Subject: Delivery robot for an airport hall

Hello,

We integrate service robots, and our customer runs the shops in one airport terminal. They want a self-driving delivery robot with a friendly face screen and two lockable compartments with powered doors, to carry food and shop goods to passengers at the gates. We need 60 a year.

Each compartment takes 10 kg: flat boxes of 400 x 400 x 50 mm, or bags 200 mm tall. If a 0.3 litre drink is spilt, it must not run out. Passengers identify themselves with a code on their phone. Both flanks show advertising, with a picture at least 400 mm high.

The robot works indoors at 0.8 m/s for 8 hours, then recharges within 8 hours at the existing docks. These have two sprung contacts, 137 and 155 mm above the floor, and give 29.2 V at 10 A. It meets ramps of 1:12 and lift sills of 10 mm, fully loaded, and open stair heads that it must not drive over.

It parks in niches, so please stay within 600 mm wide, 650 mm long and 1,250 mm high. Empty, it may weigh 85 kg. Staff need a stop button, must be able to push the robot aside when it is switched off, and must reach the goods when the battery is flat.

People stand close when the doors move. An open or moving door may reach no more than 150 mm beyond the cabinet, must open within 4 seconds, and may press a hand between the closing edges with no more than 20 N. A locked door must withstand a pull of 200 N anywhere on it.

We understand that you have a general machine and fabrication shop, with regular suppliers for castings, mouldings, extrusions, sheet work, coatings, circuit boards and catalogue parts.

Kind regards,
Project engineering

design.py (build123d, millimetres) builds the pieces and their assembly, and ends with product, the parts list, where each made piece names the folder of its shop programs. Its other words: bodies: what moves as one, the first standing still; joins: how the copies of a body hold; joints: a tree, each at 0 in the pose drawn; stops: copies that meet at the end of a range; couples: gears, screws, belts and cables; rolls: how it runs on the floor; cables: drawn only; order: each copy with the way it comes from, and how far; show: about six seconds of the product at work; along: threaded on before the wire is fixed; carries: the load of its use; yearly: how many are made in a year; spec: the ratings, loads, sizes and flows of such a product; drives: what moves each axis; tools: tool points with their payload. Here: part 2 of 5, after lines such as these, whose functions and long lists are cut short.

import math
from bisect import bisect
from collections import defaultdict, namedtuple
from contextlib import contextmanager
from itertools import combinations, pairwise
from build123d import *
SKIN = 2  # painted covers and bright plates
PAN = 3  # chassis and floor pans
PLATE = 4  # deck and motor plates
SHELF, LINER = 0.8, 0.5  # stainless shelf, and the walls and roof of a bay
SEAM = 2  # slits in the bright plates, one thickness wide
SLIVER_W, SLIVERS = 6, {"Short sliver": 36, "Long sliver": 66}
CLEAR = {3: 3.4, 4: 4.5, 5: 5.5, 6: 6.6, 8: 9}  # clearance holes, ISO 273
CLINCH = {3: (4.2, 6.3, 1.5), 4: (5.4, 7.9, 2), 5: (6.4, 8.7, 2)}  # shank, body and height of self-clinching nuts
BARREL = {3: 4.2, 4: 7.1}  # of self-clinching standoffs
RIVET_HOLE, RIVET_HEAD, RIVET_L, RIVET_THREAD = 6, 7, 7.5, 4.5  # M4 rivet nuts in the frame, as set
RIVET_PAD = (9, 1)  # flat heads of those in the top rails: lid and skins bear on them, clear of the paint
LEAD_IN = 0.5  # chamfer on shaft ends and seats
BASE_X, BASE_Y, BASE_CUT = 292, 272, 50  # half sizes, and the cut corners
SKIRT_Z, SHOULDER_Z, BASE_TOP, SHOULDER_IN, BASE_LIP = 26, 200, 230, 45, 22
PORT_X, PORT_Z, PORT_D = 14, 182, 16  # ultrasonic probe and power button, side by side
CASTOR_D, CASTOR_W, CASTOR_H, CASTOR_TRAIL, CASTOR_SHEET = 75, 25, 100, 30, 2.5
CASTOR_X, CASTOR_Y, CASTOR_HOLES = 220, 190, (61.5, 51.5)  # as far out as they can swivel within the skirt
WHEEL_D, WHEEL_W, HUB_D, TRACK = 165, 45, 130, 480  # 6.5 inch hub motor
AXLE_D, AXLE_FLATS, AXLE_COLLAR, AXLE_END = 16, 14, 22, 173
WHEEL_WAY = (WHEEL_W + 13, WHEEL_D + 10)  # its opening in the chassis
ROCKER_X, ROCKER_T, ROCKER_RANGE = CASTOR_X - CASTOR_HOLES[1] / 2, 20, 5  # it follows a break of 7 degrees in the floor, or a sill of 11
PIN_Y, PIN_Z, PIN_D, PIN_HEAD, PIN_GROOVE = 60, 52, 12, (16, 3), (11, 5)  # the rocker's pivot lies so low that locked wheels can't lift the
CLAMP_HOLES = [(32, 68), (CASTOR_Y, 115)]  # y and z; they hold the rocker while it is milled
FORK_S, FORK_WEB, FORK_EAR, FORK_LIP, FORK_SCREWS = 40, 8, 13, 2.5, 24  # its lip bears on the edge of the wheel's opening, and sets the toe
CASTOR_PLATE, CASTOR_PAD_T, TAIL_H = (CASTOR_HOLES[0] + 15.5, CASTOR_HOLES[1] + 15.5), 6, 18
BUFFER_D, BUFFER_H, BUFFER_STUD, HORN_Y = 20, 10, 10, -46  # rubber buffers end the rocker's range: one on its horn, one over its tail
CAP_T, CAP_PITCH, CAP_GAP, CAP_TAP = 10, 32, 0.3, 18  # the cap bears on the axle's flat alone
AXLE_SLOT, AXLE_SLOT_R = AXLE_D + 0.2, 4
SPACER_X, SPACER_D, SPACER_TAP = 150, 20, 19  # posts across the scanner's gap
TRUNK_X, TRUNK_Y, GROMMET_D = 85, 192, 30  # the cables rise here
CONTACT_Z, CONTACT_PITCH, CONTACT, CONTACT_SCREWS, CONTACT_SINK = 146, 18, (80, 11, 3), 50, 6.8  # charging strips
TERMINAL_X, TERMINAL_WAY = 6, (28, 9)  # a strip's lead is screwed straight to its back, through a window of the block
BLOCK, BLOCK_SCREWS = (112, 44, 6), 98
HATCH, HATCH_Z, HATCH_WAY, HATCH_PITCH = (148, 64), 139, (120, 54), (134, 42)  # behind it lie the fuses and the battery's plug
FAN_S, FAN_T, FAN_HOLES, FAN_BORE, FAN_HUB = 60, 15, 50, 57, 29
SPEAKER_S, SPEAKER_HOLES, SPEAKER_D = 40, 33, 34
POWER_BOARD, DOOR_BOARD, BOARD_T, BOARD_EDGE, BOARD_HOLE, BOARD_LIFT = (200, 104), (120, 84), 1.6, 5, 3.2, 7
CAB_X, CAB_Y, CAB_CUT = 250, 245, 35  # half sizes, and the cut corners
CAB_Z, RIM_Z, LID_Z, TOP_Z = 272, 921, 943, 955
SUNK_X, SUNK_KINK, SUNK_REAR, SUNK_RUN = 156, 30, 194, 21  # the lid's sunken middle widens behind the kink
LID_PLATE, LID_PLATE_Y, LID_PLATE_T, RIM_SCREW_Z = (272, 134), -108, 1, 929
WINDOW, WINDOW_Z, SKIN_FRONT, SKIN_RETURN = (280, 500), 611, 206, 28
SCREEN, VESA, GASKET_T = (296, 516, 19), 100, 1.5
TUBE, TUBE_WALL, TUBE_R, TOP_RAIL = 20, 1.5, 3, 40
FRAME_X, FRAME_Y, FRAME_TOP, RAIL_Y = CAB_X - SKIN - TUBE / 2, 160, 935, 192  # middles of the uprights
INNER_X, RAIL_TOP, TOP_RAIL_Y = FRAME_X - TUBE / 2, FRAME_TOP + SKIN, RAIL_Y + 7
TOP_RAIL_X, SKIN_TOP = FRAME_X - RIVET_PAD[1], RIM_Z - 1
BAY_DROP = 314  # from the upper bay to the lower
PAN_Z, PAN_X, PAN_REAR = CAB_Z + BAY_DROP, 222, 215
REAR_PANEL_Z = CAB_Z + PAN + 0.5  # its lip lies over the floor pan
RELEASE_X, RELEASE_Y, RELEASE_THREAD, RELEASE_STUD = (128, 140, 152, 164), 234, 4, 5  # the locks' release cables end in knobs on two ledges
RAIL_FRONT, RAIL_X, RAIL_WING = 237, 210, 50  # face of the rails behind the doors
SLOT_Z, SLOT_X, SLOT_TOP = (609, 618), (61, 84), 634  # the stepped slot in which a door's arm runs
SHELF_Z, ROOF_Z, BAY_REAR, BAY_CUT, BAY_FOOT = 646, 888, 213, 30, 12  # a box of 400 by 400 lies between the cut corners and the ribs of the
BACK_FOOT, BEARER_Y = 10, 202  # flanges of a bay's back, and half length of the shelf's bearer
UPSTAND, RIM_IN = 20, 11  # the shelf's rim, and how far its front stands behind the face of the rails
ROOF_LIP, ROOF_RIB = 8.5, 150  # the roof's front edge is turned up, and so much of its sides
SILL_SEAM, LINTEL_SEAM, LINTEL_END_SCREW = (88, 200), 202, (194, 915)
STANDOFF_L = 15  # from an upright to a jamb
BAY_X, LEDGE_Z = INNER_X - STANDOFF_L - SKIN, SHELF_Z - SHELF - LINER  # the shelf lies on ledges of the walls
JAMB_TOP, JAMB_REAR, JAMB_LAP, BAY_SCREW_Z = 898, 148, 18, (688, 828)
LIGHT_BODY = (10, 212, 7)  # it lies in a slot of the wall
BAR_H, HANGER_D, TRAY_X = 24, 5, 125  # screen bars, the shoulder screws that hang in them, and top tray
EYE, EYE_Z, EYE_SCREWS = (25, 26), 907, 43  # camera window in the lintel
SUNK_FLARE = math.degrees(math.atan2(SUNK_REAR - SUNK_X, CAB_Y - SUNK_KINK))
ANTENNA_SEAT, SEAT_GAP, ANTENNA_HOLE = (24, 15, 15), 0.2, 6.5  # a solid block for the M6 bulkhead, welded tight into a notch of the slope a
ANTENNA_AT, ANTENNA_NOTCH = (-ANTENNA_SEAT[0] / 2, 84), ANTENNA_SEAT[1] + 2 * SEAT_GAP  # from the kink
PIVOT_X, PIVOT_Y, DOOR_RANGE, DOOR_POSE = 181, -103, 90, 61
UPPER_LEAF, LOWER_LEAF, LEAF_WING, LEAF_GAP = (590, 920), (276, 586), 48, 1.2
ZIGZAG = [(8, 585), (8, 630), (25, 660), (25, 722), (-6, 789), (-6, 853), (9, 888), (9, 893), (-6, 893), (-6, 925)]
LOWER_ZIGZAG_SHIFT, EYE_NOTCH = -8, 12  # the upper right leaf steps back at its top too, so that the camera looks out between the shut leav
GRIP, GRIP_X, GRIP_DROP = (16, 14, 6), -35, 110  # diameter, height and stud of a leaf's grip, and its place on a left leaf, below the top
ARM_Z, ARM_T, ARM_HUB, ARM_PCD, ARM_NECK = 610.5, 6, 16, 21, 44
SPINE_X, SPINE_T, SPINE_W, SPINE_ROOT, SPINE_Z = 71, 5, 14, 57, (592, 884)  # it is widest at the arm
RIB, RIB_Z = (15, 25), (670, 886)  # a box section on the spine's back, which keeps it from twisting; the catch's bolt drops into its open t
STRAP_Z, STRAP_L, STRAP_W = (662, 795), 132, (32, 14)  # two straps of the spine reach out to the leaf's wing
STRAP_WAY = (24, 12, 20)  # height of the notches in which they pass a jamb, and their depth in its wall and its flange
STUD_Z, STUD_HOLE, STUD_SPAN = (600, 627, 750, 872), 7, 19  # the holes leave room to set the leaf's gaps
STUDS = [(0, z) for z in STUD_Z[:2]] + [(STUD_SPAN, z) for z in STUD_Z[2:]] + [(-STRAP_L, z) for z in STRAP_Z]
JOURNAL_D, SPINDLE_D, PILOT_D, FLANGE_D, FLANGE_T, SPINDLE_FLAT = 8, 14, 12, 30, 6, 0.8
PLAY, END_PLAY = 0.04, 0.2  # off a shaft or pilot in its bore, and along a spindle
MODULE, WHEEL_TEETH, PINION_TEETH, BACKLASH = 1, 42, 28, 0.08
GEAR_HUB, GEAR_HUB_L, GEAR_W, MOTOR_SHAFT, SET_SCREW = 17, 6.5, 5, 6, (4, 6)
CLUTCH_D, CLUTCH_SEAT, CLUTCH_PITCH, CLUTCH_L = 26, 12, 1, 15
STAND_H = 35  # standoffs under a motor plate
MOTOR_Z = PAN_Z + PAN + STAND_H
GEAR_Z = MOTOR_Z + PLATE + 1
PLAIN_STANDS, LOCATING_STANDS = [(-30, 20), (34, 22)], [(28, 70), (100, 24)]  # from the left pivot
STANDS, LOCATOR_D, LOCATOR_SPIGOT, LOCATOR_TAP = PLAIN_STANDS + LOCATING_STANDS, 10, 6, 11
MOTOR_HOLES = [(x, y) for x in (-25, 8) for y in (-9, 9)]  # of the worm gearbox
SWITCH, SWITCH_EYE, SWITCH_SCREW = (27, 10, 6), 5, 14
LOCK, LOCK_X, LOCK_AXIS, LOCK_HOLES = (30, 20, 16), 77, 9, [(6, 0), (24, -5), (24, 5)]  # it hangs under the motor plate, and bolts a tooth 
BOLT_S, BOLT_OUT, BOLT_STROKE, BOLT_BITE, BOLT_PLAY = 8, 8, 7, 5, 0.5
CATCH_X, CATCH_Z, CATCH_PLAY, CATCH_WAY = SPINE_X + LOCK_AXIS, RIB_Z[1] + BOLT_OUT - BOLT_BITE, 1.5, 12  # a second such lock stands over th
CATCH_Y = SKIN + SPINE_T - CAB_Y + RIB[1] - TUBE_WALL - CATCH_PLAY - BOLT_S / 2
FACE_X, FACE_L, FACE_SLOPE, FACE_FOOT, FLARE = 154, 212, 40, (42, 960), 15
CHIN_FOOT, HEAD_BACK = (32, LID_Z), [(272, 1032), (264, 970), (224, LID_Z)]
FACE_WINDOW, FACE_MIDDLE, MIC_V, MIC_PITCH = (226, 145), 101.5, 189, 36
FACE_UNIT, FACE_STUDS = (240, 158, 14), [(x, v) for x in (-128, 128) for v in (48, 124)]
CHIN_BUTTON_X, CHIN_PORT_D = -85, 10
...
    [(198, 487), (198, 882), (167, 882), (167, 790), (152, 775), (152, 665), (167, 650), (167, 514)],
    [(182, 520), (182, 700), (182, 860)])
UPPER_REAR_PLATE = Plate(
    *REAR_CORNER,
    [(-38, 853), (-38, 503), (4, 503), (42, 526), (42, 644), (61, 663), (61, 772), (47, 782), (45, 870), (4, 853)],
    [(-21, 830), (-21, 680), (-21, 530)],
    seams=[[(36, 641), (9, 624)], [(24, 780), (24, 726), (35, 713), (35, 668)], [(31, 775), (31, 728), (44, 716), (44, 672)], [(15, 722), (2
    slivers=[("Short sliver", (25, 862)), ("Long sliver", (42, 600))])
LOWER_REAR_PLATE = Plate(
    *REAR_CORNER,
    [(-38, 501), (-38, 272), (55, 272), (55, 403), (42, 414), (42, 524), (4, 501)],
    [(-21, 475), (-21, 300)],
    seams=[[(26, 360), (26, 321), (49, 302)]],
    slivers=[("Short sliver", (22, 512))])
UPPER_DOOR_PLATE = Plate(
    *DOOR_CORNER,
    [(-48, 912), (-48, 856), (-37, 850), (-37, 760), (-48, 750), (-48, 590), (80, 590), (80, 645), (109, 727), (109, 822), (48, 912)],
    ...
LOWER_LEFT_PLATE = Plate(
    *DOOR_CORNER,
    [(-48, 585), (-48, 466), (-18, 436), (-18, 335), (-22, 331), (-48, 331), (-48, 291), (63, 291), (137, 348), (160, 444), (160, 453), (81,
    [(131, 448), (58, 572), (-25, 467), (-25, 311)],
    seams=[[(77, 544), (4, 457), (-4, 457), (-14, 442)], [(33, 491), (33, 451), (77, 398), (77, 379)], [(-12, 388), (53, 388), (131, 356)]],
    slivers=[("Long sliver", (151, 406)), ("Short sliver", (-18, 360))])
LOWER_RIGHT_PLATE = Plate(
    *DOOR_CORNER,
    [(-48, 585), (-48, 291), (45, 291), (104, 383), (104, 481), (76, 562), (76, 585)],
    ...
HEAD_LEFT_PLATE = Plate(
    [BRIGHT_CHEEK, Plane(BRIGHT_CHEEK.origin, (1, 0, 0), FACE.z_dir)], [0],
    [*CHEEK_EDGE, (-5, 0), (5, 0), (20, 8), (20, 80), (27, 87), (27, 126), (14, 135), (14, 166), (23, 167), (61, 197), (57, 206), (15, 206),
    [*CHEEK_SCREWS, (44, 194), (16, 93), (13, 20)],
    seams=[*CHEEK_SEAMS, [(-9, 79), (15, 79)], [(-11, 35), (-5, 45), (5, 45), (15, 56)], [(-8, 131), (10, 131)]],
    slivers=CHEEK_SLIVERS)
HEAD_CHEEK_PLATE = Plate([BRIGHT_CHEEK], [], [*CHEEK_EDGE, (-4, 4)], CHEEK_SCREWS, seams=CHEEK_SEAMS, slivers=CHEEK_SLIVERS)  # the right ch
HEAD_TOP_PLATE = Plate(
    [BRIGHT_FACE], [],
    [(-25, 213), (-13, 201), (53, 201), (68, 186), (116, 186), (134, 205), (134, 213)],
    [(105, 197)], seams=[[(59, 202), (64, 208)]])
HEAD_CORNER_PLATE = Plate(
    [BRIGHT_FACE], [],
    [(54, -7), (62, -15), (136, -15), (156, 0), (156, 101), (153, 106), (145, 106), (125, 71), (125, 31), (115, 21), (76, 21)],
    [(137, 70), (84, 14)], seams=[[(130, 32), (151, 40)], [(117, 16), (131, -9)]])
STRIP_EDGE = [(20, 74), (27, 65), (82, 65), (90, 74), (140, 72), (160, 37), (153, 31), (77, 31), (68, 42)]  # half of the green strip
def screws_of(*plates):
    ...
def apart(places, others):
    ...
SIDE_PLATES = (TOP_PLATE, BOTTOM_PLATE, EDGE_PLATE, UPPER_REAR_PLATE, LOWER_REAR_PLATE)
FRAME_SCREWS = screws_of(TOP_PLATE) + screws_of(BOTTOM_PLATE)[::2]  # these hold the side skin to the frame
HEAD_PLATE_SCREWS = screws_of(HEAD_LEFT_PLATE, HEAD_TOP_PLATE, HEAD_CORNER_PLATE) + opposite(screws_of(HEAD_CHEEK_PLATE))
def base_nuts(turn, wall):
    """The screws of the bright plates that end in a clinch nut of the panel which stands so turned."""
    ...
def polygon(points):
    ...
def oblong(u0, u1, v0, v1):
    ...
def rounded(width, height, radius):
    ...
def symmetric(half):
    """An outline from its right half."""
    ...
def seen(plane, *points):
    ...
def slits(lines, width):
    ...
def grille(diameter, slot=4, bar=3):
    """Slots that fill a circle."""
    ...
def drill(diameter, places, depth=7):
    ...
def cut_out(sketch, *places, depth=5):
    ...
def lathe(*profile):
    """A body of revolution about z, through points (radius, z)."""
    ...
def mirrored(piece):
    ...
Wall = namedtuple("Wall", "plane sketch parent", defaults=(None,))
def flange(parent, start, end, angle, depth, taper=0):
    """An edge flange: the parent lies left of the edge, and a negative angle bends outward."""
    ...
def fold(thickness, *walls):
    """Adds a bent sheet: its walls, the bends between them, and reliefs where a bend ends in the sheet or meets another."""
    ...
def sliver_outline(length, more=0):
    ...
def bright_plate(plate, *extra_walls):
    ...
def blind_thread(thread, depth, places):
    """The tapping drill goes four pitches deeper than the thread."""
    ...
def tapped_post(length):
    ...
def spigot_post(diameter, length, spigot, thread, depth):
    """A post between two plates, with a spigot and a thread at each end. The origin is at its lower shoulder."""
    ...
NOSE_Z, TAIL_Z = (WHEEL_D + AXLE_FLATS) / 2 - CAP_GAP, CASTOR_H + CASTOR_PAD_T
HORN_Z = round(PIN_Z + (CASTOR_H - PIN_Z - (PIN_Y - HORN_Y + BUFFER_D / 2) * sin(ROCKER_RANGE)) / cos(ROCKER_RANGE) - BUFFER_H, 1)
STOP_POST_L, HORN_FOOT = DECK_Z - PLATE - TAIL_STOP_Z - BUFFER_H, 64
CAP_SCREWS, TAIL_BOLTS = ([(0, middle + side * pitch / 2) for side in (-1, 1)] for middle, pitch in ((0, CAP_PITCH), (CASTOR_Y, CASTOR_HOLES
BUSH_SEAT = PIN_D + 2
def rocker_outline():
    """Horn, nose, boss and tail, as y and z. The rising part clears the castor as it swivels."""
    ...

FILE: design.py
def make_rocker():
    """The hub motor's axle lies in the slot of its nose, and the rear castor hangs under its tail. The origin is on the floor under the axle.."""
    with BuildPart() as rocker:
        with BuildSketch(Plane.YZ):
            add(rocker_outline())
            with Locations((0, (WHEEL_D + AXLE_FLATS) / 2)):
                RectangleRounded(AXLE_SLOT, 2 * AXLE_FLATS, AXLE_SLOT_R, mode=Mode.SUBTRACT)
            with Locations(*CLAMP_HOLES):
                Circle(CLEAR[6] / 2, mode=Mode.SUBTRACT)
        extrude(amount=ROCKER_T / 2, both=True)
        with Locations(*both_sides(on(Plane.YZ.offset(ROCKER_T / 2), (PIN_Y, PIN_Z)))):
            CounterSinkHole(BUSH_SEAT / 2, BUSH_SEAT / 2 + LEAD_IN, ROCKER_T, 90)  # H7 for the bushes
        blind_thread(6, CAP_TAP, above(NOSE_Z, *CAP_SCREWS))
        drill(6, above(HORN_Z, (0, HORN_Y)), HORN_Z - HORN_FOOT + 1)
        drill(8, above(TAIL_Z, *TAIL_BOLTS), TAIL_H + 1)
    return rocker.part


FORK_TOP, FORK_GAP = CASTOR_H - PIN_Z, ROCKER_T + 2 + END_PLAY  # from the pin; the bushes' flanges lie between rocker and ears
FORK_STEP, FORK_SET_SCREW = (TRACK - WHEEL_WAY[0]) / 2 - ROCKER_X, (FORK_GAP + FORK_S) / 4  # from the fork's middle


def make_rocker_fork():
    """Drawn for the left side."""
    half, top = FORK_S / 2, FORK_TOP
    with BuildPart() as fork:
        with BuildSketch(Plane.XZ) as section:
            add(polygon([(-half, -FORK_EAR), (half, -FORK_EAR), (half, top), (-FORK_STEP, top), (-FORK_STEP, top + FORK_LIP), (-half, top + FORK_LIP)]))
            add(oblong(-FORK_GAP / 2, FORK_GAP / 2, -FORK_EAR, top - FORK_WEB), mode=Mode.SUBTRACT)
            chamfer(section.vertices().group_by(Axis.Y)[0].filter_by(lambda v: abs(v.X) < half - 1), LEAD_IN)
        extrude(amount=half, both=True)
        with Locations(Plane.YZ.offset(half)):
            CounterSinkHole(PIN_D / 2, PIN_D / 2 + LEAD_IN, FORK_S, 90)  # H7
        drill(CLEAR[6], above(top, (0, -FORK_SCREWS / 2), (0, FORK_SCREWS / 2)), FORK_WEB + 1)
        drill(SET_SCREW[0], above(-FORK_EAR, (FORK_SET_SCREW, 0)), FORK_EAR)
    return fork.part


def make_rocker_pin():
    """A set screw in its groove holds it. The origin is under its head.."""
    r, (head, height), (neck, width), groove = (PIN_D - PLAY) / 2, PIN_HEAD, PIN_GROOVE, FORK_SET_SCREW - FORK_S / 2
    with BuildPart() as pin:
        lathe((0, -FORK_S), (r - LEAD_IN, -FORK_S), (r, LEAD_IN - FORK_S), (r, groove - width / 2), (neck / 2, groove - width / 2), (neck / 2, groove + width / 2),
              (r, groove + width / 2), (r, 0), (head / 2, 0), (head / 2, height - LEAD_IN), (head / 2 - LEAD_IN, height), (0, height))
    return pin.part


def make_castor_pad():
    with BuildPart() as pad:  # it backs a rear castor's plate
        with BuildSketch():
            RectangleRounded(*CASTOR_PLATE, 6)
            with GridLocations(*CASTOR_HOLES, 2, 2):
                Circle(CLEAR[8] / 2, mode=Mode.SUBTRACT)
        extrude(amount=CASTOR_PAD_T)
    return pad.part


def make_stop_post():
    return tapped_post(STOP_POST_L)  # it hangs under the deck, and carries the tail's buffer


def make_axle_cap():
    with BuildPart() as cap:
        with BuildSketch():
            RectangleRounded(ROCKER_T, CAP_PITCH + 14, 4)
            with Locations(*CAP_SCREWS):
                Circle(CLEAR[6] / 2, mode=Mode.SUBTRACT)
        extrude(amount=CAP_T)
    return cap.part


def base_panel(wall, half, wings):
    """Adds skirt, sloping shoulder and lip, and at the ends the wings that close the cut corners."""
    rise = BASE_TOP - SHOULDER_Z
    slope, run = math.degrees(math.atan2(SHOULDER_IN, rise)), math.hypot(SHOULDER_IN, rise)
    shoulder = flange(wall, (half, SHOULDER_Z), (-half, SHOULDER_Z), slope, run)
    walls = [Wall(wall, oblong(-half, half, SKIRT_Z, SHOULDER_Z)), shoulder, flange(shoulder.plane, (-half, -run), (half, -run), 90 - slope, BASE_LIP, BASE_LIP)]
    if wings:
        top, wing = SHOULDER_Z - 4, BASE_CUT * math.sqrt(2) - SKIN
        walls += [flange(wall, (half, SKIRT_Z), (half, top), 45, wing), flange(wall, (-half, top), (-half, SKIRT_Z), 45, wing)]
    fold(SKIN, *walls)


def make_base_front():
    with BuildPart() as panel:
        base_panel(BASE_END, BASE_X - BASE_CUT, True)
        drill(CLEAR[4], END_SCREWS + END_LIP_SCREWS, SKIN + 1)
        drill(CLINCH[4][0], base_nuts(Rot(), BASE_END))
        drill(PORT_D + 0.2, [FRONT_PROBE, POWER_BUTTON])
    return panel.part


def make_base_rear():
    with BuildPart() as panel:
        base_panel(BASE_END, BASE_X - BASE_CUT, True)
        drill(CLEAR[4], END_SCREWS + END_LIP_SCREWS + moved(BASE_FAN, above(0, *corners(FAN_HOLES / 2, FAN_HOLES / 2))), SKIN + 1)
        drill(CLINCH[4][0], base_nuts(TO_REAR, BASE_END) + HATCH_SCREWS)
        drill(PORT_D + 0.2, [*REAR_PROBES, CHARGE_SOCKET])
        cut_out(grille(FAN_BORE), BASE_FAN)
        cut_out(rounded(*HATCH_WAY, 5), FUSE_HATCH)
    return panel.part


def make_fuse_hatch():
    """Carries the charging strips.."""
    with BuildPart() as hatch:
        extrude(FUSE_HATCH * rounded(*HATCH, 5), SKIN)
        drill(CLEAR[4], HATCH_SCREWS)
        drill(CLINCH[4][0], moved(CONTACT_BLOCK, above(0, *both((BLOCK_SCREWS / 2, 0)))))
        cut_out(rounded(CONTACT_SCREWS + 16, 2 * CONTACT_PITCH - 2, 2), CONTACT_BLOCK)
    return hatch.part


def make_base_side():
    with BuildPart() as panel:
        base_panel(BASE_SIDE, BASE_Y - BASE_CUT - 1, False)
        drill(CLEAR[4], SKIRT_SCREWS + SIDE_PLATE_SCREWS + SIDE_LIP_SCREWS, SKIN + 1)
        drill(CLINCH[4][0], base_nuts(TO_LEFT, BASE_SIDE))
    return panel.part


def make_contact_block():
    """Insulates the two charging strips from the hatch.."""
    with BuildPart() as block:
        with BuildSketch():
            RectangleRounded(*BLOCK[:2], 5)
        extrude(amount=BLOCK[2])
        chamfer(block.edges().group_by(Axis.Z)[-1], 1)
        with Locations(*above(BLOCK[2], (0, -CONTACT_PITCH / 2), (0, CONTACT_PITCH / 2))):
            Box(CONTACT[0] + 0.6, CONTACT[1] + 0.6, 2 * (CONTACT[2] - 1), mode=Mode.SUBTRACT)
        drill(CLEAR[3], above(0, *corners(CONTACT_SCREWS / 2, CONTACT_PITCH / 2)))
        cut_out(rounded(*TERMINAL_WAY, 2), *above(0, (-TERMINAL_X / 2, -CONTACT_PITCH / 2), (-TERMINAL_X / 2, CONTACT_PITCH / 2)))
        drill(CLEAR[4], above(0, *both((BLOCK_SCREWS / 2, 0))))
    return block.part


def make_contact_strip():
    """The outer screws hold it, and the third is its terminal, which clamps metal alone.."""
    with BuildPart() as strip:
        with BuildSketch():
            RectangleRounded(*CONTACT[:2], 2)
        extrude(amount=CONTACT[2])
        with Locations(*above(CONTACT[2], *both((CONTACT_SCREWS / 2, 0)), (TERMINAL_X, 0))):
            CounterSinkHole(CLEAR[3] / 2, CONTACT_SINK / 2, counter_sink_angle=90)
    return strip.part


def bare_board(size):
    with BuildPart() as board:
        with BuildSketch():
            Rectangle(*size)
            with Locations(*board_holes(size)):
                Circle(BOARD_HOLE / 2, mode=Mode.SUBTRACT)
        extrude(amount=BOARD_T)
    return board.part


def make_power_board():
    return bare_board(POWER_BOARD)


def make_door_board():
    return bare_board(DOOR_BOARD)


# ---------------------------------------------------------------- frame of the cabinet

FRAME_FOOT = CAB_Z + PAN
UPRIGHT_L = RAIL_TOP - TOP_RAIL - FRAME_FOOT - TUBE
UPRIGHT = Pos(-FRAME_X, -FRAME_Y, FRAME_FOOT + TUBE + UPRIGHT_L / 2)  # the front left one
BOTTOM_RAIL, LEFT_TOP_RAIL = Pos(-FRAME_X, 0, FRAME_FOOT + TUBE / 2), Pos(-TOP_RAIL_X, 0, RAIL_TOP - TOP_RAIL / 2)
CROSS_Z = {"Bottom cross tube": FRAME_FOOT + TUBE / 2, "Middle cross tube": PAN_Z + PAN + TUBE / 2, "Top cross tube": FRAME_TOP - TUBE / 2}


def tube(plane, length, height=TUBE, width=TUBE):
    """Adds a length of box section, square to the plane and with its middle at the origin."""
    with BuildSketch() as section:
        RectangleRounded(width, height, TUBE_R)
        RectangleRounded(width - 2 * TUBE_WALL, height - 2 * TUBE_WALL, TUBE_R - TUBE_WALL, mode=Mode.SUBTRACT)
    extrude(plane * section.sketch, length / 2, both=True)


def rivet_holes(places):
    with Locations(*places):
        CounterSinkHole(RIVET_HOLE / 2, RIVET_HEAD / 2, 2 * TUBE_WALL, 90)


def sunk(depth, places):
    return [place * Pos(0, 0, -depth) for place in places]


def in_both_bays(places):
    return [drop * place for drop in LEVELS.values() for place in places]


# Rivet nuts, at the faces of the tubes: those of the left side, and those of the front and rear cross tubes
BAR_NUTS, BAY_NUTS = on(INWARD, *[(-FRAME_Y, z) for z in BAR_Z]), in_both_bays(sunk(2 * LINER, BAY_SCREWS))
FRONT_NUTS, REAR_NUTS = in_both_bays(JAMB_STANDOFFS) + BAR_NUTS, BAY_NUTS + moved(Pos(0, 2 * FRAME_Y), BAR_NUTS)
TOP_RAIL_NUTS = sunk(RIVET_PAD[1], sunk(2 * SKIN, screws_of(TOP_PLATE)) + sunk(SKIN, RIM_SCREWS))
BOTTOM_RAIL_NUTS = sunk(2 * SKIN, screws_of(BOTTOM_PLATE)[::2])
PAN_NUTS, ATTIC_NUTS = sunk(PAN, PAN_SCREWS) + sunk(SKIN, BEARER_SCREWS), sunk(SKIN, LINTEL_SCREWS + TRAY_SCREWS)


def make_front_upright():
    with BuildPart() as post:
        tube(Plane.XY, UPRIGHT_L)
        rivet_holes(moved(UPRIGHT.inverse(), FRONT_NUTS))
    return post.part


def make_rear_upright():
    with BuildPart() as post:  # drilled at front and rear, so that it serves either side
        tube(Plane.XY, UPRIGHT_L)
        rivet_holes(moved((Pos(0, 2 * FRAME_Y) * UPRIGHT).inverse(), REAR_NUTS + behind(TUBE, BAY_NUTS)))
    return post.part


def make_bottom_rail():
    with BuildPart() as rail:
        tube(Plane.XZ, 2 * RAIL_Y)
        rivet_holes(moved(BOTTOM_RAIL.inverse(), BOTTOM_RAIL_NUTS))
    return rail.part


def make_left_top_rail():
    with BuildPart() as rail:
        tube(Plane.XZ, 2 * TOP_RAIL_Y, TOP_RAIL)
        drill(RIVET_HOLE, moved(LEFT_TOP_RAIL.inverse(), TOP_RAIL_NUTS))
    return rail.part


def make_right_top_rail():
    return mirrored(make_left_top_rail())


def cross_tube(name, nuts, *holes, length=2 * INNER_X):
    """The nuts are those of the front tube; each set of holes is a diameter and places about the tube's middle."""
    with BuildPart() as cross:
        tube(Plane.YZ, length)
        rivet_holes(moved(Pos(0, FRAME_Y, -CROSS_Z[name]), [nut for nut in nuts if nut.position.Y < 0]))
        for diameter, places in holes:
            drill(diameter, places)
    return cross.part


def make_bottom_cross_tube():
    bolts = both((SPACER_X, 0))  # their heads pass the upper wall and bear on the lower
    return cross_tube("Bottom cross tube", moved(LEVELS["lower"], PAN_NUTS), (CLEAR[8], below(-TUBE / 2, *bolts)), (13.5, above(TUBE / 2, *bolts)))


def make_middle_cross_tube():
    return cross_tube("Middle cross tube", PAN_NUTS)


def make_top_cross_tube():
    return cross_tube("Top cross tube", ATTIC_NUTS, length=2 * TOP_RAIL_X - TUBE)


# ---------------------------------------------------------------- bays

WING_END = (RAIL_X + RAIL_WING * cos(45), RAIL_WING * sin(45) - RAIL_FRONT)


PAN_SIDE, CATCH_TAB = FRAME_Y - TUBE, (CATCH_Y - LOCK[1] / 2, CATCH_Y + LOCK[1] / 2 + 4)  # half length of the side flanges, and the ends of the tabs for the catches


def bay_pan(notch, rear, tabs=()):
    """Adds the floor under a bay's door drives. Its front flanges are the rail below the stepped slots; notch and rear are the right half's."""
    floor, low, front, step = facing_down(PAN_Z), SLOT_Z[0] - PAN_Z, -RAIL_FRONT, -RAIL_Y - 3
    half = [(SLOT_X[0], front), *notch, (SLOT_X[1], front), (RAIL_X, front), WING_END, (WING_END[0], step),
            (PAN_X - 8, step), (PAN_X - 8, -PAN_SIDE), (PAN_X, -PAN_SIDE), (PAN_X, PAN_SIDE), (PAN_X - 8, PAN_SIDE), *rear]
    walls = [Wall(floor, symmetric(half)), flange(floor, (-SLOT_X[0], front), (SLOT_X[0], front), 90, SLOT_TOP - PAN_Z)]
    rims = [((SLOT_X[1], front), (RAIL_X - 1.6, front), low), ((RAIL_X + 1.2, front + 1.2), WING_END, low), ((PAN_X, -PAN_SIDE), (PAN_X, PAN_SIDE), low)]
    for start, end, height in (*rims, *tabs):
        walls += [flange(floor, start, end, 90, height), flange(floor, (-end[0], end[1]), (-start[0], start[1]), 90, height)]
    fold(PAN, *walls)
    drill(CLEAR[4], PAN_SCREWS)
    drill(JOURNAL_D + 2, above(PAN_Z, *both((PIVOT_X, PIVOT_Y))))  # H7 for the bushes
    drill(CLEAR[4], both_sides(moved(LEFT_PIVOT, above(PAN_Z, *PLAIN_STANDS))))
    drill(LOCATOR_SPIGOT, both_sides(moved(LEFT_PIVOT, above(PAN_Z, *LOCATING_STANDS))))  # H7
    drill(BARREL[3], moved(DOOR_BOARD_AT, above(-BOARD_LIFT, *board_holes(DOOR_BOARD))))


def make_floor_pan():
    """Shuts the cabinet from below: it reaches into the skins' rear corners, and under the rear panel's lip."""
    x, y, lap = CAB_X - SKIN - 1, CAB_Y - 2 * SKIN - 1, CAB_X - CAB_CUT - SKIN_RETURN
    rear = [(PAN_X - 8, PAN_SIDE + 6), (x, PAN_SIDE + 6), (x, CAB_Y - CAB_CUT - 1.5), (CAB_X - CAB_CUT + 0.5, y), (lap, y), (lap, CAB_Y)]
    with BuildPart() as pan:
        bay_pan([(x, 14 - RAIL_FRONT) for x in SLOT_X], rear)
        drill(CLEAR[8], above(PAN_Z, *corners(SPACER_X, FRAME_Y)))
        drill(GROMMET_D, above(PAN_Z, *both((TRUNK_X, TRUNK_Y))))
    return pan.part


def make_upper_pan():
    """Two tabs carry the lower doors' catches. The release knobs of all locks stand on its rear ledges, out of reach from below."""
    (front, back), inner, outer, end = CATCH_TAB, RELEASE_X[0] - 10, RELEASE_X[-1] + 10, CAB_Y - SKIN - 2
    notch = [(SLOT_X[0], back + PAN), (CATCH_X, back + PAN), (CATCH_X, front), (SLOT_X[1], front)]
    rear = [(PAN_X - 8, PAN_REAR), (outer, PAN_REAR), (outer, end), (inner, end), (inner, PAN_REAR)]
    with BuildPart() as pan:
        bay_pan(notch, rear, [((CATCH_X, back), (CATCH_X, front), CATCH_Z + LOCK[0] - BAY_DROP - PAN_Z)])
        drill(CLEAR[3], moved(LEVELS["lower"], CATCH_SCREWS))
        drill(RELEASE_THREAD, RELEASE_KNOBS)
    return pan.part


BEARER_WAY = 0, (PAN_Z + PAN + TUBE + SHELF_Z) / 2  # y and z of the hole for cables


def make_shelf_bearer():
    web, foot, top, half = upright(0, 0, -90), PAN_Z + PAN + TUBE, SHELF_Z - SHELF, BEARER_Y
    with BuildPart() as bearer:  # a Z section under the middle of the shelf
        fold(SKIN, Wall(web, oblong(-half, half, foot, top - SKIN)), flange(web, (-half, foot), (half, foot), 90, 23), flange(web, (half, top - SKIN), (-half, top - SKIN), -90, 20))
        drill(CLEAR[4], BEARER_SCREWS, SKIN + 1)
        drill(CLINCH[4][0], [SHELF_SCREW])
        cut_out(slits([[(-30, 0), (30, 0)]], 14), *on(web, BEARER_WAY))
    return bearer.part


def bay_plan(inset, front):
    """The right half of shelf or roof, so far within the walls."""
    x, y = BAY_X - inset, BAY_REAR - inset
    return [(x, front), (x, y - BAY_CUT), (x - BAY_CUT, y)]


def turned_up(floor, edges, height, gap):
    """Flanges along edges of the right half and of the left, which stop short of the corners by the gap. An edge across the middle has one."""
    lines = [Edge.make_line(*ends) for a, b in edges for ends in sorted({(a, b), ((-b[0], b[1]), (-a[0], a[1]))})]
    return [flange(floor, *[tuple(line @ (at / line.length))[:2] for at in (gap, line.length - gap)], 90, height) for line in lines]

def make_shelf():
    """After one screw it slides out through the doorway, and lays the door drives and their board bare."""
    floor, front = facing_down(0), RIM_IN - RAIL_FRONT
    nose, side, rear = bay_plan(LINER + 1, front)
    half = nose[0] - 2 * SHELF
    with BuildPart() as shelf:  # its corners are welded tight, and edge trim covers the front rim; seams and trim are left out
        fold(SHELF, Wall(floor, symmetric([nose, side, rear])), *turned_up(floor, [(nose, side), (side, rear), (rear, (-rear[0], rear[1]))], UPSTAND, SHELF),
             flange(floor, (-half, front), (half, front), 90, UPSTAND))
        drill(CLEAR[4], [Pos(0, 0, -SHELF_Z) * SHELF_SCREW])
    return shelf.part


def make_bay_roof():
    """Its turned-up front is the doorway's blunt upper edge, and keeps it from sagging.."""
    floor = facing_down(0)
    nose, side, rear = bay_plan(LINER, SKIN - RAIL_FRONT + 0.5)
    with BuildPart() as roof:
        fold(LINER, Wall(floor, symmetric([nose, side, rear])), *turned_up(floor, [((-nose[0], nose[1]), nose), (nose, (nose[0], nose[1] + ROOF_RIB))], ROOF_LIP, 2 * LINER))
        cut_out(rounded(CATCH_WAY, CATCH_WAY, 1), *above(0, *both((SPINE_X, CATCH_Y))))
    return roof.part


BAY_FLANGE = INNER_X - BAY_X + TUBE - 2


def make_left_bay_wall():
    """Screwed to the jamb and the rear upright. The gap in its ledge lets a key reach the motor plate's outer screw."""
    rear, front, gap = -FRAME_Y - TUBE / 2, JAMB_REAR, -PIVOT_Y - STANDS[0][1]
    with BuildSketch() as side:
        add(oblong(rear, front, LEDGE_Z, ROOF_Z))
        add(oblong(gap - 6, gap + 6, LEDGE_Z, SHELF_Z), mode=Mode.SUBTRACT)
    with BuildPart() as wall:
        fold(LINER, Wall(BAY_WALL, side.sketch), flange(BAY_WALL, (rear, ROOF_Z), (rear, LEDGE_Z), -90, BAY_FLANGE),
             *[flange(BAY_WALL, (start, LEDGE_Z), (end, LEDGE_Z), 90, BAY_FOOT, BAY_FOOT / 2) for start, end in ((rear, gap - 6), (gap + 6, front))],
             flange(BAY_WALL, (front, ROOF_Z), (rear, ROOF_Z), 90, BAY_FOOT, BAY_FOOT))
        drill(CLEAR[4], BAY_SCREWS + WALL_SCREWS)
    return wall.part


def make_right_bay_wall():
    return mirrored(make_left_bay_wall())


def light_slot():
    return rounded(LIGHT_BODY[0] + 0.6, LIGHT_BODY[1] + 0.6, 1)


def make_bay_back():
    """Its wings turn into line with the side walls, and end in flanges that lie on theirs."""
    back, x, half = upright(0, BAY_REAR, 180), BAY_X - BAY_CUT, (ROOF_Z - LEDGE_Z) / 2
    width, reach = BAY_CUT * math.sqrt(2), BAY_REAR - BAY_CUT - FRAME_Y - TUBE / 2 - 2 * LINER
    wings = [flange(back, (x, LEDGE_Z), (x, ROOF_Z), 45, width), flange(back, (-x, ROOF_Z), (-x, LEDGE_Z), 45, width)]
    returns = [flange(wing.plane, (-half, -width), (half, -width), 45, reach) for wing in wings]
    with BuildPart() as wall:
        fold(LINER, Wall(back, oblong(-x, x, LEDGE_Z, ROOF_Z)), *wings, *returns, *[flange(side.plane, (-half, -reach), (half, -reach), -90, BAY_FLANGE) for side in returns],
             flange(back, (-x, LEDGE_Z), (x, LEDGE_Z), 90, BACK_FOOT), flange(back, (x, ROOF_Z), (-x, ROOF_Z), 90, BACK_FOOT))
        drill(CLEAR[4], both_sides(BAY_SCREWS))
        cut_out(light_slot(), *both_sides([REAR_LIGHT]))
    return wall.part


def make_sill():
    """The rail above the stepped slots. It is screwed between the jambs, and carries the shelf's front edge."""
    x, low, top = BAY_X, SLOT_Z[1], SHELF_Z - SHELF
    with BuildPart() as sill:
        fold(SKIN, Wall(RAIL, symmetric([(SLOT_X[1], SLOT_TOP + 0.5), (SLOT_X[1], low), (x, low), (x, top)])), flange(RAIL, (x, top), (-x, top), 90, 22),
             flange(RAIL, (x, low), (x, top - 3 * SKIN), 90, 44), flange(RAIL, (-x, top - 3 * SKIN), (-x, low), 90, 44))
        drill(CLEAR[4], both_sides(SILL_SCREWS))
        cut_out(slits([[(side * u, SLOT_TOP + 0.5) for u in SILL_SEAM] for side in (-1, 1)], SEAM), RAIL)
    return sill.part


def make_left_jamb():
    """The recessed front corner of a bay."""
    tip, lap = -RAIL_FRONT - 1, JAMB_LAP - JAMB_REAR
    outline = [(tip, SLOT_Z[1]), (-JAMB_REAR, SLOT_Z[1]), (-JAMB_REAR, SHELF_Z), (lap, SHELF_Z), (lap, JAMB_TOP), (tip, JAMB_TOP)]
    wing, (height, in_wall, in_wing) = flange(JAMB, (tip, JAMB_TOP), (tip, SLOT_Z[1]), 135, RAIL_WING - 1), STRAP_WAY
    with BuildSketch() as side:
        add(polygon(outline))
        with Locations(*[(tip, z) for z in STRAP_Z]):
            RectangleRounded(2 * in_wall, height, 1, mode=Mode.SUBTRACT)
    with BuildSketch() as turned_back:
        add(wing.sketch)
        with Locations(*[((JAMB_TOP + SLOT_Z[1]) / 2 - z, 0) for z in STRAP_Z]):
            RectangleRounded(height, 2 * in_wing, 1, mode=Mode.SUBTRACT)
    with BuildPart() as jamb:
        fold(SKIN, Wall(JAMB, side.sketch), wing._replace(sketch=turned_back.sketch))
        drill(CLEAR[4], moved(Pos(STANDOFF_L, 0), JAMB_STANDOFFS))
        drill(CLINCH[4][0], SILL_SCREWS + WALL_SCREWS)
        cut_out(light_slot(), FRONT_LIGHT)
    return jamb.part


def make_right_jamb():
    return mirrored(make_left_jamb())


def make_lintel():
    """Two tabs, turned down out of its top, carry the upper doors' catches."""
    top, wing = FRAME_TOP + SKIN, (JAMB_TOP + 1, FRAME_TOP - 4)
    x, rear, root, foot = RAIL_X - 3, TUBE / 2 - FRAME_Y, -TUBE / 2 - FRAME_Y - 4, CATCH_Z + LOCK_HOLES[1][0] - 6
    crown, window, tabs = Plane.XY.offset(top), CATCH_X - (top - foot), []
    plan = symmetric([(window, -RAIL_FRONT), (window, root + SKIN), (CATCH_X, root + SKIN), (CATCH_X, -RAIL_FRONT), (x, -RAIL_FRONT), (x, rear)])
    for hand in SIDES.values():
        plane = upright(-hand * CATCH_X, 0, 90 * hand)
        outline = [(CATCH_TAB[0], top), (CATCH_TAB[0], foot), (CATCH_TAB[1], foot), (root, top - 5 * SKIN), (root, top)]
        tabs.append(Wall(plane, seen(plane, *[(-hand * CATCH_X, y, z) for y, z in outline]), crown))
    with BuildPart() as lintel:
        face = symmetric([(x, ROOF_Z), (x, wing[0]), (RAIL_X, wing[0]), (RAIL_X, wing[1]), (x, wing[1]), (x, top)])
        fold(SKIN, Wall(RAIL, face), Wall(crown, plan, RAIL), *tabs,
             flange(RAIL, (RAIL_X, wing[0]), (RAIL_X, wing[1]), 45, RAIL_WING), flange(RAIL, (-RAIL_X, wing[1]), (-RAIL_X, wing[0]), 45, RAIL_WING))
        drill(CLEAR[3], CATCH_SCREWS)
        cut_out(oblong(-EYE[0] / 2, EYE[0] / 2, -EYE[1] / 2, EYE[1] / 2), *on(RAIL, (0, EYE_Z)))
        drill(CLEAR[3], on(RAIL, *both((EYE_SCREWS, EYE_Z - 6))))
        drill(BARREL[4], BROW_SCREWS, 10)
        drill(CLEAR[4], LINTEL_SCREWS)
        drill(CLINCH[3][0], LINTEL_END_SCREWS)
        cut_out(slits([[(side * LINTEL_SEAM, z) for z in (wing[0], RIM_Z)] for side in (-1, 1)], SEAM), RAIL)
    return lintel.part


# ---------------------------------------------------------------- covers of the cabinet


def make_left_skin():
    rear, top = CAB_CUT - CAB_Y, SKIN_TOP
    width = (CAB_CUT - SKIN) * math.sqrt(2)
    corner = flange(SIDE, (rear, top), (rear, CAB_Z), 45, width)
    half = (top - CAB_Z) / 2
    with BuildSketch() as side:
        add(oblong(rear, SKIN_FRONT, CAB_Z, top))
        with Locations((0, WINDOW_Z)):
            RectangleRounded(*WINDOW, 2, mode=Mode.SUBTRACT)
    with BuildPart() as skin:
        fold(SKIN, Wall(SIDE, side.sketch), corner, flange(corner.plane, (-half, -width), (half, -width), 45, SKIN_RETURN))
        drill(CLEAR[4], FRAME_SCREWS)
        drill(CLINCH[4][0], apart(screws_of(*SIDE_PLATES), FRAME_SCREWS) + REAR_SCREWS)
    return skin.part


def make_right_skin():
    return mirrored(make_left_skin())


def gasket(outer, window):
    with BuildPart() as frame:
        with BuildSketch():
            RectangleRounded(*outer[:2], 2)
            RectangleRounded(window[0] + 1, window[1] + 1, 2, mode=Mode.SUBTRACT)
        extrude(amount=GASKET_T)
    return frame.part


def make_screen_gasket():
    return gasket(SCREEN, WINDOW)


def make_face_gasket():
    return gasket(FACE_UNIT, FACE_WINDOW)


def make_screen_bar():
    """One row of a VESA 100 pattern hangs in its slots, so that the screen lifts off outward.."""
    with BuildPart() as bar:
        with BuildSketch():
            RectangleRounded(2 * FRAME_Y + TUBE, BAR_H, 3)
            with Locations(*both((FRAME_Y, 0))):
                Circle(CLEAR[4] / 2, mode=Mode.SUBTRACT)
            slot = HANGER_D / 2 + 0.4
            with Locations(*both((VESA / 2, 0))):
                add(symmetric([(slot, -HANGER_D / 2), (slot, BAR_H / 2 - 3), (slot + 2, BAR_H / 2)]), mode=Mode.SUBTRACT)
        extrude(amount=PAN)
    return bar.part


def make_rear_panel():
    x, top, lip = CAB_X - CAB_CUT, SKIN_TOP, CAB_X - CAB_CUT - SKIN_RETURN - 2
    with BuildPart() as panel:
        fold(SKIN, Wall(REAR, oblong(-x, x, REAR_PANEL_Z, top)), flange(REAR, (-lip, REAR_PANEL_Z), (lip, REAR_PANEL_Z), 90, 14), flange(REAR, (lip, top), (-lip, top), 90, 14))
        drill(CLEAR[4], both_sides(REAR_SCREWS) + moved(CABINET_FAN, above(0, *corners(FAN_HOLES / 2, FAN_HOLES / 2))))
        drill(22.3, [STOP_BUTTON])  # for a 22 mm stop button
        drill(PORT_D + 0.2, [BRAKE_BUTTON])
        cut_out(grille(FAN_BORE), CABINET_FAN)
        cut_out(grille(SPEAKER_D - 2, 3, 2), *SPEAKERS)
        drill(CLEAR[3], [screw for speaker in SPEAKERS for screw in moved(speaker, above(0, *corners(SPEAKER_HOLES / 2, SPEAKER_HOLES / 2)))])
        cut_out(slits([[(-60, v), (60, v)] for v in range(0, 40, 10)], 5), *on(REAR, *both((85, 330))))  # air inlets
    return panel.part


def make_top_tray():
    floor, y = facing_down(TRAY_Z - SKIN), FRAME_Y + TUBE / 2
    with BuildPart() as tray:  # carries router, advertising player and fuse box under the lid
        edge = y - TUBE - 3
        plan = symmetric([(TRAY_X - 6, -y), (TRAY_X - 6, -edge), (TRAY_X, -edge), (TRAY_X, edge), (TRAY_X - 6, edge), (TRAY_X - 6, y)])
        fold(SKIN, Wall(floor, plan), *[flange(floor, (s * TRAY_X, -s * edge), (s * TRAY_X, s * edge), 90, 13) for s in (-1, 1)])
        drill(CLEAR[4], TRAY_SCREWS)
        drill(CLINCH[4][0], feet_of(ROUTER) + feet_of(PLAYER) + feet_of(FUSE_BOX))
        with BuildSketch(floor) as windows:  # the cables rise through them; the fuse box stands on a tongue
            with Locations((0, -92), (0, 92)):
                Rectangle(2 * TRAY_X - 36, 90)
            with Locations((0, FUSE_BOX.at.position.Y)):
                Rectangle(FUSE_BOX.feet[0] + 18, FUSE_BOX.size[1] + 8, mode=Mode.SUBTRACT)
            fillet(windows.vertices(), 8)
        extrude(amount=-SKIN, mode=Mode.SUBTRACT)
    return tray.part


def antenna_notch(near, far, width):
    """Four corners in plan, from the front to the rear, measured outward from the foot of the left slope."""
    return [tuple((SUNK_EDGE * Pos(-x, ANTENNA_AT[1] + y * width / 2)).position)[:2] for x, y in ((near, -1), (far, -1), (far, 1), (near, 1))]


def make_lid():
    """The sunken middle of the top, with the front and rear rims."""
    top, x, end = Plane.XY.offset(LID_Z), CAB_X - CAB_CUT - 0.5, CAB_Y - 3 * SKIN
    rear = SUNK_X + (end - SUNK_KINK) * tan(SUNK_FLARE)

    def rim(foot):
        """Its ears close the ends of the shoulders."""
        ear = [(x, TOP_Z), (foot + SUNK_RUN, TOP_Z)] if foot + SUNK_RUN < x - SKIN else [(x, TOP_Z - 0.5)]
        return symmetric([(x, RIM_Z), *ear, (foot + SKIN, LID_Z + 1), (foot + SKIN, LID_Z - 3 * SKIN), (foot, LID_Z - 3 * SKIN), (foot, LID_Z)])

    with BuildPart() as lid:
        plan = symmetric([(SUNK_X, -CAB_Y), (SUNK_X, SUNK_KINK), (rear, end), (rear, CAB_Y)])
        fold(SKIN, Wall(top, plan), Wall(FRONT, rim(SUNK_X), top), Wall(REAR, rim(rear), top))
        drill(CLEAR[4], BROW_SCREWS, SKIN + 1)
        drill(CLINCH[3][0], LID_PLATE_SCREWS)
        drill(CLEAR[5], both_sides(HEAD_SCREWS))
        drill(GROMMET_D, [HEAD_GROMMET])
    return lid.part


def make_left_shoulder():
    """The raised edge of the top, with its rim and the slope into the sunken middle."""
    top, y, rim = Plane.XY.offset(TOP_Z), CAB_Y - SKIN, TOP_Z - RIM_Z
    kink = (-SUNK_X - SUNK_RUN, SUNK_KINK - SUNK_RUN * tan(SUNK_FLARE / 2))
    tail = (kink[0] - (y - 4 - kink[1]) * tan(SUNK_FLARE), y - 4)
    nose, side, notch = (kink[0], -y), CAB_Y - CAB_CUT, antenna_notch(SUNK_RUN, ANTENNA_SEAT[0], ANTENNA_NOTCH)
    front, rear = (CAB_CUT - CAB_X - SKIN, -y), (CAB_CUT - CAB_X - SKIN - 4, y - 4)
    slope, run = math.degrees(math.atan2(TOP_Z - LID_Z, SUNK_RUN)), math.hypot(TOP_Z - LID_Z, SUNK_RUN) - 0.1
    slopes = [(nose, kink), (kink, notch[0]), (notch[-1], tail)]
    rims = [((-CAB_X, side - 1), (-CAB_X, 1 - side)), ((0.7 - CAB_X, -side - 0.7), front), (rear, (0.7 - CAB_X, side + 0.7))]
    with BuildPart() as shoulder:
        fold(SKIN, Wall(top, polygon([nose, kink, *notch, tail, rear, (-CAB_X, side), (-CAB_X, -side), front])),
             *[flange(top, *edge, 90, rim) for edge in rims], *[flange(top, *edge, slope, run) for edge in slopes])
        drill(CLEAR[4], RIM_SCREWS, SKIN + 1)
    return shoulder.part


def make_right_shoulder():
    return mirrored(make_left_shoulder())


def make_antenna_seat():
    with BuildPart() as seat:
        Box(*ANTENNA_SEAT, align=HIGH)
        Hole(ANTENNA_HOLE / 2)
    return seat.part


def make_lid_plate():
    with BuildPart() as plate:
        with BuildSketch():
            RectangleRounded(*LID_PLATE, 1)
        extrude(amount=LID_PLATE_T)
        drill(CLEAR[3], moved(Pos(0, -LID_PLATE_Y, -LID_Z), LID_PLATE_SCREWS))
    return plate.part


# ---------------------------------------------------------------- head


def make_head_shell():
    """Face, chin, both cheeks and their feet, from one blank."""
    (front, rear), clear = HEAD_FOOT_Y, LID_Z + 0.5  # only the feet touch the lid
    profile = [FACE_FOOT, FACE_TOP, *HEAD_BACK[:2], (HEAD_BACK[2][0], clear), (rear, clear), (rear, LID_Z), (front, LID_Z), (front, clear), (CHIN_FOOT[0] + 1, clear)]
    foot = [head_corner(y, LID_Z) for y in HEAD_FOOT_Y]
    foot += [point + Vector(HEAD_FOOT, 0, 0) for point in reversed(foot)]
    with BuildSketch() as face:
        add(oblong(-FACE_X, FACE_X, 0, FACE_L))
        with Locations((0, FACE_MIDDLE)):
            RectangleRounded(*FACE_WINDOW, 1, mode=Mode.SUBTRACT)
        with Locations((0, MIC_V)), GridLocations(MIC_PITCH, 0, 4, 1):
            Circle(1, mode=Mode.SUBTRACT)
    walls = [Wall(FACE, face.sketch), Wall(CHIN, oblong(SKIN + 1 - FACE_X, FACE_X - SKIN - 1, 1.3, CHIN_L), FACE)]
    for side, hand in ((CHEEK, Vector), (Plane(opposite([CHEEK.location])[0]), across)):
        sole = facing_down(LID_Z)
        walls += [Wall(side, seen(side, *[hand(head_corner(*point)) for point in profile]), FACE), Wall(sole, seen(sole, *map(hand, foot)), side)]
    with BuildPart() as shell:
        fold(SKIN, *walls)
        drill(CLINCH[4][0], HEAD_PLATE_SCREWS, 2 * SKIN + 0.1)
        drill(CLINCH[5][0], both_sides(HEAD_SCREWS), 2 * SKIN + 0.1)
        drill(CHIN_PORT_D + 0.2, [CHIN_CAMERA, CHIN_BUTTON], SKIN + 0.1)
    return shell.part


def make_head_back():
    """Three facets, welded in between the cheeks."""
    profile, walls = [FACE_TOP, *HEAD_BACK], []
    for start, end in pairwise(profile):
        plane = facet(start, end)
        left = [head_corner(*point, inset=SKIN + 0.65) for point in (start, end)]
        if not walls:  # clear of the face and its bends
            way = (left[1] - left[0]).normalized()
            left = [left[0] + way * (SKIN + 0.5) + Vector(3, 0, 0), left[0] + way * (SKIN + 4), left[1]]
        walls.append(Wall(plane, seen(plane, *left, *map(across, reversed(left))), walls[-1].plane if walls else None))
    with BuildPart() as back:
        fold(SKIN, *walls)
    return back.part


# ---------------------------------------------------------------- doors


def grip_of(heights):
    """Where the grip of a left leaf stands."""
    return on(FRONT, (GRIP_X, heights[1] - GRIP_DROP))


def leaf(heights, zigzag, plate):
    """A left leaf with its wing; its free edge is half of the zigzag slit that parts a pair."""
    x = CAB_CUT - CAB_X
    with BuildSketch() as pair:
        add(oblong(x, 60, *heights))
        add(slits([zigzag], LEAF_GAP), mode=Mode.SUBTRACT)
    with BuildPart() as door:
        fold(SKIN, Wall(FRONT, pair.sketch.faces().sort_by(Axis.X)[0]), flange(FRONT, (x, heights[1]), (x, heights[0]), 45, LEAF_WING))
        drill(CLINCH[4][0], screws_of(plate) + grip_of(heights))
    return door.part


LOWER_ZIGZAG = [(x + LOWER_ZIGZAG_SHIFT, z - BAY_DROP) for x, z in ZIGZAG]


def make_upper_left_leaf():
    return leaf(UPPER_LEAF, ZIGZAG, UPPER_DOOR_PLATE)


def make_upper_right_leaf():
    zigzag = ZIGZAG[:-2] + [(EYE_NOTCH, z) for _, z in ZIGZAG[-2:]]
    return mirrored(leaf(UPPER_LEAF, [(-x, z) for x, z in zigzag], UPPER_DOOR_PLATE))


def make_lower_left_leaf():
    return leaf(LOWER_LEAF, LOWER_ZIGZAG, LOWER_LEFT_PLATE)


def make_lower_right_leaf():
    return mirrored(leaf(LOWER_LEAF, [(-x, z) for x, z in LOWER_ZIGZAG], LOWER_RIGHT_PLATE))


def make_door_arm():
    """Cranked, so that it clears the upright and the side skin when the door stands open. The origin is the pivot."""
    tip, y = PIVOT_X - SPINE_X + SPINE_W / 2, SKIN + SPINE_T - CAB_Y - PIVOT_Y
    neck, notch, tooth, catch = tip - 11, LOCK_X - BOLT_OUT - 2, LOCK_X - BOLT_OUT + BOLT_BITE, BOLT_S / 2 + BOLT_PLAY
    with BuildPart() as arm:
        with BuildSketch() as plan:
            add(polygon([(0, -ARM_HUB), (64, -43), (neck, -60), (neck, -78), (tip - SPINE_ROOT, y + 11), (tip - SPINE_ROOT, y), (tip, y), (tip, y + 5),
                         (neck + ARM_NECK, -90), (neck + ARM_NECK, -42), (neck + 6, -14), (notch + 8, -13), (notch, -8),
                         (notch, catch), (tooth, catch), (tooth, catch + 3), (notch, 13), (0, ARM_HUB)]))
            fillet(plan.vertices().filter_by(lambda v: y + 20 < v.Y < -13.5), 10)
            fillet(plan.vertices().filter_by(lambda v: v.X == notch and v.Y < 10), 1.5)
            Circle(ARM_HUB)
            Circle(PILOT_D / 2, mode=Mode.SUBTRACT)
            with PolarLocations(ARM_PCD / 2, 3):
                Circle(CLEAR[4] / 2, mode=Mode.SUBTRACT)
        extrude(amount=ARM_T)
    return arm.part


def make_door_spine():
    """Drawn for a left leaf, from the front; turned over, it serves a right one."""
    edge, (foot, top), root = SPINE_W / 2, SPINE_Z, SPINE_W / 2 - SPINE_ROOT
    ear, tip, (low, high), (wide, narrow) = STUD_SPAN + edge, -STRAP_L - STRAP_W[1] / 2, STUD_Z[2:], (w / 2 for w in STRAP_W)
    with BuildPart() as spine:
        with BuildSketch() as plan:
            lower, upper = ([(-edge, z + wide), (tip, z + narrow), (tip, z - narrow), (-edge, z - wide)] for z in STRAP_Z)
            add(polygon([(-edge, foot), (edge, foot), (edge, low - 16), (ear, low - 8), (ear, low + 8), (edge, low + 16), (edge, high - 16), (ear, high - 8), (ear, top),
                         (-edge, top), *upper, *lower[:3], (root, SHELF_Z + 3), (root, STUD_Z[0] + 6)]))
            fillet(plan.vertices(), 3)
            with Locations(*STUDS):
                Circle(STUD_HOLE / 2, mode=Mode.SUBTRACT)
        extrude(amount=SPINE_T)
    return spine.part


def make_door_rib():
    with BuildPart() as rib:
        tube(Plane.XY, RIB_Z[1] - RIB_Z[0], RIB[1], RIB[0])
    return rib.part


def make_locating_post():
    return spigot_post(LOCATOR_D, STAND_H, LOCATOR_SPIGOT, 4, LOCATOR_TAP)  # two of them set a spindle's upper bush over its lower


SPINDLE_Z = PAN_Z + PAN + 1  # its shoulder stands on the lower bush
SPINDLE_STEPS = [(JOURNAL_D - PLAY, -5.5), (SPINDLE_D, 0), (FLANGE_D, ARM_Z - FLANGE_T - SPINDLE_Z), (PILOT_D - PLAY, ARM_Z - SPINDLE_Z),
                 (JOURNAL_D - PLAY, MOTOR_Z - 1 - END_PLAY - SPINDLE_Z)]  # diameter, and where it begins
SPINDLE_FLAT_Z = GEAR_Z - SPINDLE_Z
SPINDLE_TOP = SPINDLE_FLAT_Z + 9


def make_door_spindle():
    ends = [z for _, z in SPINDLE_STEPS[1:]] + [SPINDLE_TOP]
    with BuildPart() as spindle:
        lathe((0, SPINDLE_STEPS[0][1]), *[(d / 2, z) for (d, start), end in zip(SPINDLE_STEPS, ends) for z in (start, end)], (0, SPINDLE_TOP))
        rims = spindle.edges().filter_by(GeomType.CIRCLE).group_by(Axis.Z)
        chamfer([*rims[0], *rims[-1], rims[-2].sort_by(SortBy.RADIUS)[-1]], LEAD_IN)
        with Locations((JOURNAL_D - SPINDLE_FLAT, 0, SPINDLE_FLAT_Z)):
            Box(JOURNAL_D, JOURNAL_D, SPINDLE_TOP, align=LOW, mode=Mode.SUBTRACT)
        with Locations(Pos(0, 0, ARM_Z - SPINDLE_Z)), PolarLocations(ARM_PCD / 2, 3):
            Cylinder(2, FLANGE_T, align=HIGH, mode=Mode.SUBTRACT)
    return spindle.part


def spur_teeth(teeth):
    """A rim with involute teeth of 20 degrees, at the height of the mesh."""
    pitch = MODULE * teeth / 2
    base, tip, root = pitch * cos(20), pitch + MODULE, pitch - 1.25 * MODULE

    def flank(radius, angle, side):
        pressure = math.acos(min(base / radius, 1))
        half = (math.pi * MODULE / 2 - BACKLASH) / (2 * pitch) + tan(20) - math.radians(20) - math.tan(pressure) + pressure
        return radius * math.cos(angle + side * half), radius * math.sin(angle + side * half)

    with BuildSketch() as outline:
        with BuildLine():
            for a, b in pairwise(2 * math.pi * k / teeth for k in range(teeth + 1)):
                ThreePointArc(*[flank(r, a, -1) for r in (root, pitch, tip)])
                Line(flank(tip, a, -1), flank(tip, a, 1))
                ThreePointArc(*[flank(r, a, 1) for r in (tip, pitch, root)])
                Line(flank(root, a, 1), flank(root, b, -1))
        make_face()
    extrude(Plane.XY.offset(GEAR_HUB_L) * outline.sketch, GEAR_W)


def set_screw_hole():
    with Locations(Location((0, 0, GEAR_HUB_L / 2), (0, 90, 0))):
        Cylinder(SET_SCREW[0] / 2, CLUTCH_D, align=LOW, mode=Mode.SUBTRACT)


def make_door_gear():
    with BuildPart() as gear:
        spur_teeth(WHEEL_TEETH)
        Hole(CLUTCH_SEAT / 2)
    return gear.part


def make_door_pinion():
    with BuildPart() as pinion:
        Cylinder(GEAR_HUB / 2, GEAR_HUB_L, align=LOW)
        spur_teeth(PINION_TEETH)
        Hole(MOTOR_SHAFT / 2)
        set_screw_hole()
    return pinion.part


def make_clutch_hub():
    """A nut and a disc spring press the gear on its flange, so that a forced door slips and spares fingers and gearbox.."""
    bore, seat = JOURNAL_D / 2, (CLUTCH_SEAT - PLAY) / 2
    with BuildPart() as hub:
        lathe((bore, 0), (CLUTCH_D / 2, 0), (CLUTCH_D / 2, GEAR_HUB_L), (seat, GEAR_HUB_L), (seat, CLUTCH_L - LEAD_IN), (seat - LEAD_IN, CLUTCH_L), (bore, CLUTCH_L))
        set_screw_hole()
    return hub.part


def make_motor_plate():
    """Holds the spindle's upper bush, the motor, the end switches and the lock. Turned over, it serves the right door.."""
    with BuildPart() as plate:
        with BuildSketch(Plane.XY.offset(MOTOR_Z)) as plan:
            add(polygon([(-38, -36), (-16, -36), (30, -10), (108, -10), (108, 32), (60, 42), (38, 78), (-16, 78), (-38, 30)]))
            fillet(plan.vertices(), 5)
            Circle(JOURNAL_D / 2 + 1, mode=Mode.SUBTRACT)  # H7 for the bush
            with Locations(*PLAIN_STANDS):
                Circle(CLEAR[4] / 2, mode=Mode.SUBTRACT)
            with Locations(*LOCATING_STANDS):
                Circle(LOCATOR_SPIGOT / 2, mode=Mode.SUBTRACT)  # H7
        extrude(amount=PLATE)
        drill(11, [MOTOR])
        drill(CLEAR[3], moved(MOTOR, above(0, *MOTOR_HOLES)) + moved(DOOR_LOCK, above(0, *LOCK_HOLES)))
        drill(3, [switch * Pos(SWITCH_SCREW, 0) for switch in END_SWITCHES])
    return plate.part


# ---------------------------------------------------------------- bright plates and green trim


def corner_cap(plate):
    """The facet that closes the shoulder over a cut corner of the base."""
    run = math.hypot(SHOULDER_IN / math.sqrt(2), BASE_TOP - SHOULDER_Z)
    return flange(plate.walls[1], *CAP_FOOT[1:3], CAP_SLOPE, run + 1, BASE_CHAMFER / 2 - 8)


def make_base_side_plate():
    return bright_plate(BASE_SIDE_PLATE)


def make_front_left_corner():
    return bright_plate(BASE_FRONT_PLATE, corner_cap(BASE_FRONT_PLATE))


def make_front_right_corner():
    return mirrored(make_front_left_corner())


def make_rear_left_corner():
    return bright_plate(BASE_REAR_PLATE, corner_cap(BASE_REAR_PLATE))


def make_rear_right_corner():
    return mirrored(make_rear_left_corner())

def make_top_plate():
    return bright_plate(TOP_PLATE)


def make_bottom_plate():
    return bright_plate(BOTTOM_PLATE)


def make_edge_plate():
    return bright_plate(EDGE_PLATE)


def make_upper_left_rear_plate():
    return bright_plate(UPPER_REAR_PLATE)


def make_upper_right_rear_plate():
    return mirrored(make_upper_left_rear_plate())


def make_lower_left_rear_plate():
    return bright_plate(LOWER_REAR_PLATE)


def make_lower_right_rear_plate():
    return mirrored(make_lower_left_rear_plate())


def make_upper_left_door_plate():
    return bright_plate(UPPER_DOOR_PLATE)


def make_upper_right_door_plate():
    return mirrored(make_upper_left_door_plate())


def make_lower_left_door_plate():
    return bright_plate(LOWER_LEFT_PLATE)


def make_lower_right_door_plate():
    return mirrored(bright_plate(LOWER_RIGHT_PLATE))


def make_head_left_plate():
    return bright_plate(HEAD_LEFT_PLATE)


def make_head_cheek_plate():
    return mirrored(bright_plate(HEAD_CHEEK_PLATE))


def make_head_top_plate():
    return bright_plate(HEAD_TOP_PLATE)


def make_head_corner_plate():
    return bright_plate(HEAD_CORNER_PLATE)


def make_green_strip():
    with BuildPart() as strip:
        extrude(BASE_END * symmetric(STRIP_EDGE), SKIN, dir=AHEAD)
        drill(CLEAR[4], END_SCREWS)
        cut_out(slits([[(side * 79, 59), (side * 71, 46)] for side in (-1, 1)], SEAM), BASE_END)
    return strip.part


def sliver(length):
    with BuildPart() as part:
        extrude(sliver_outline(length), SKIN, dir=DOWN)
    return part.part


def make_short_sliver():
    return sliver(SLIVERS["Short sliver"])


def make_long_sliver():
    return sliver(SLIVERS["Long sliver"])
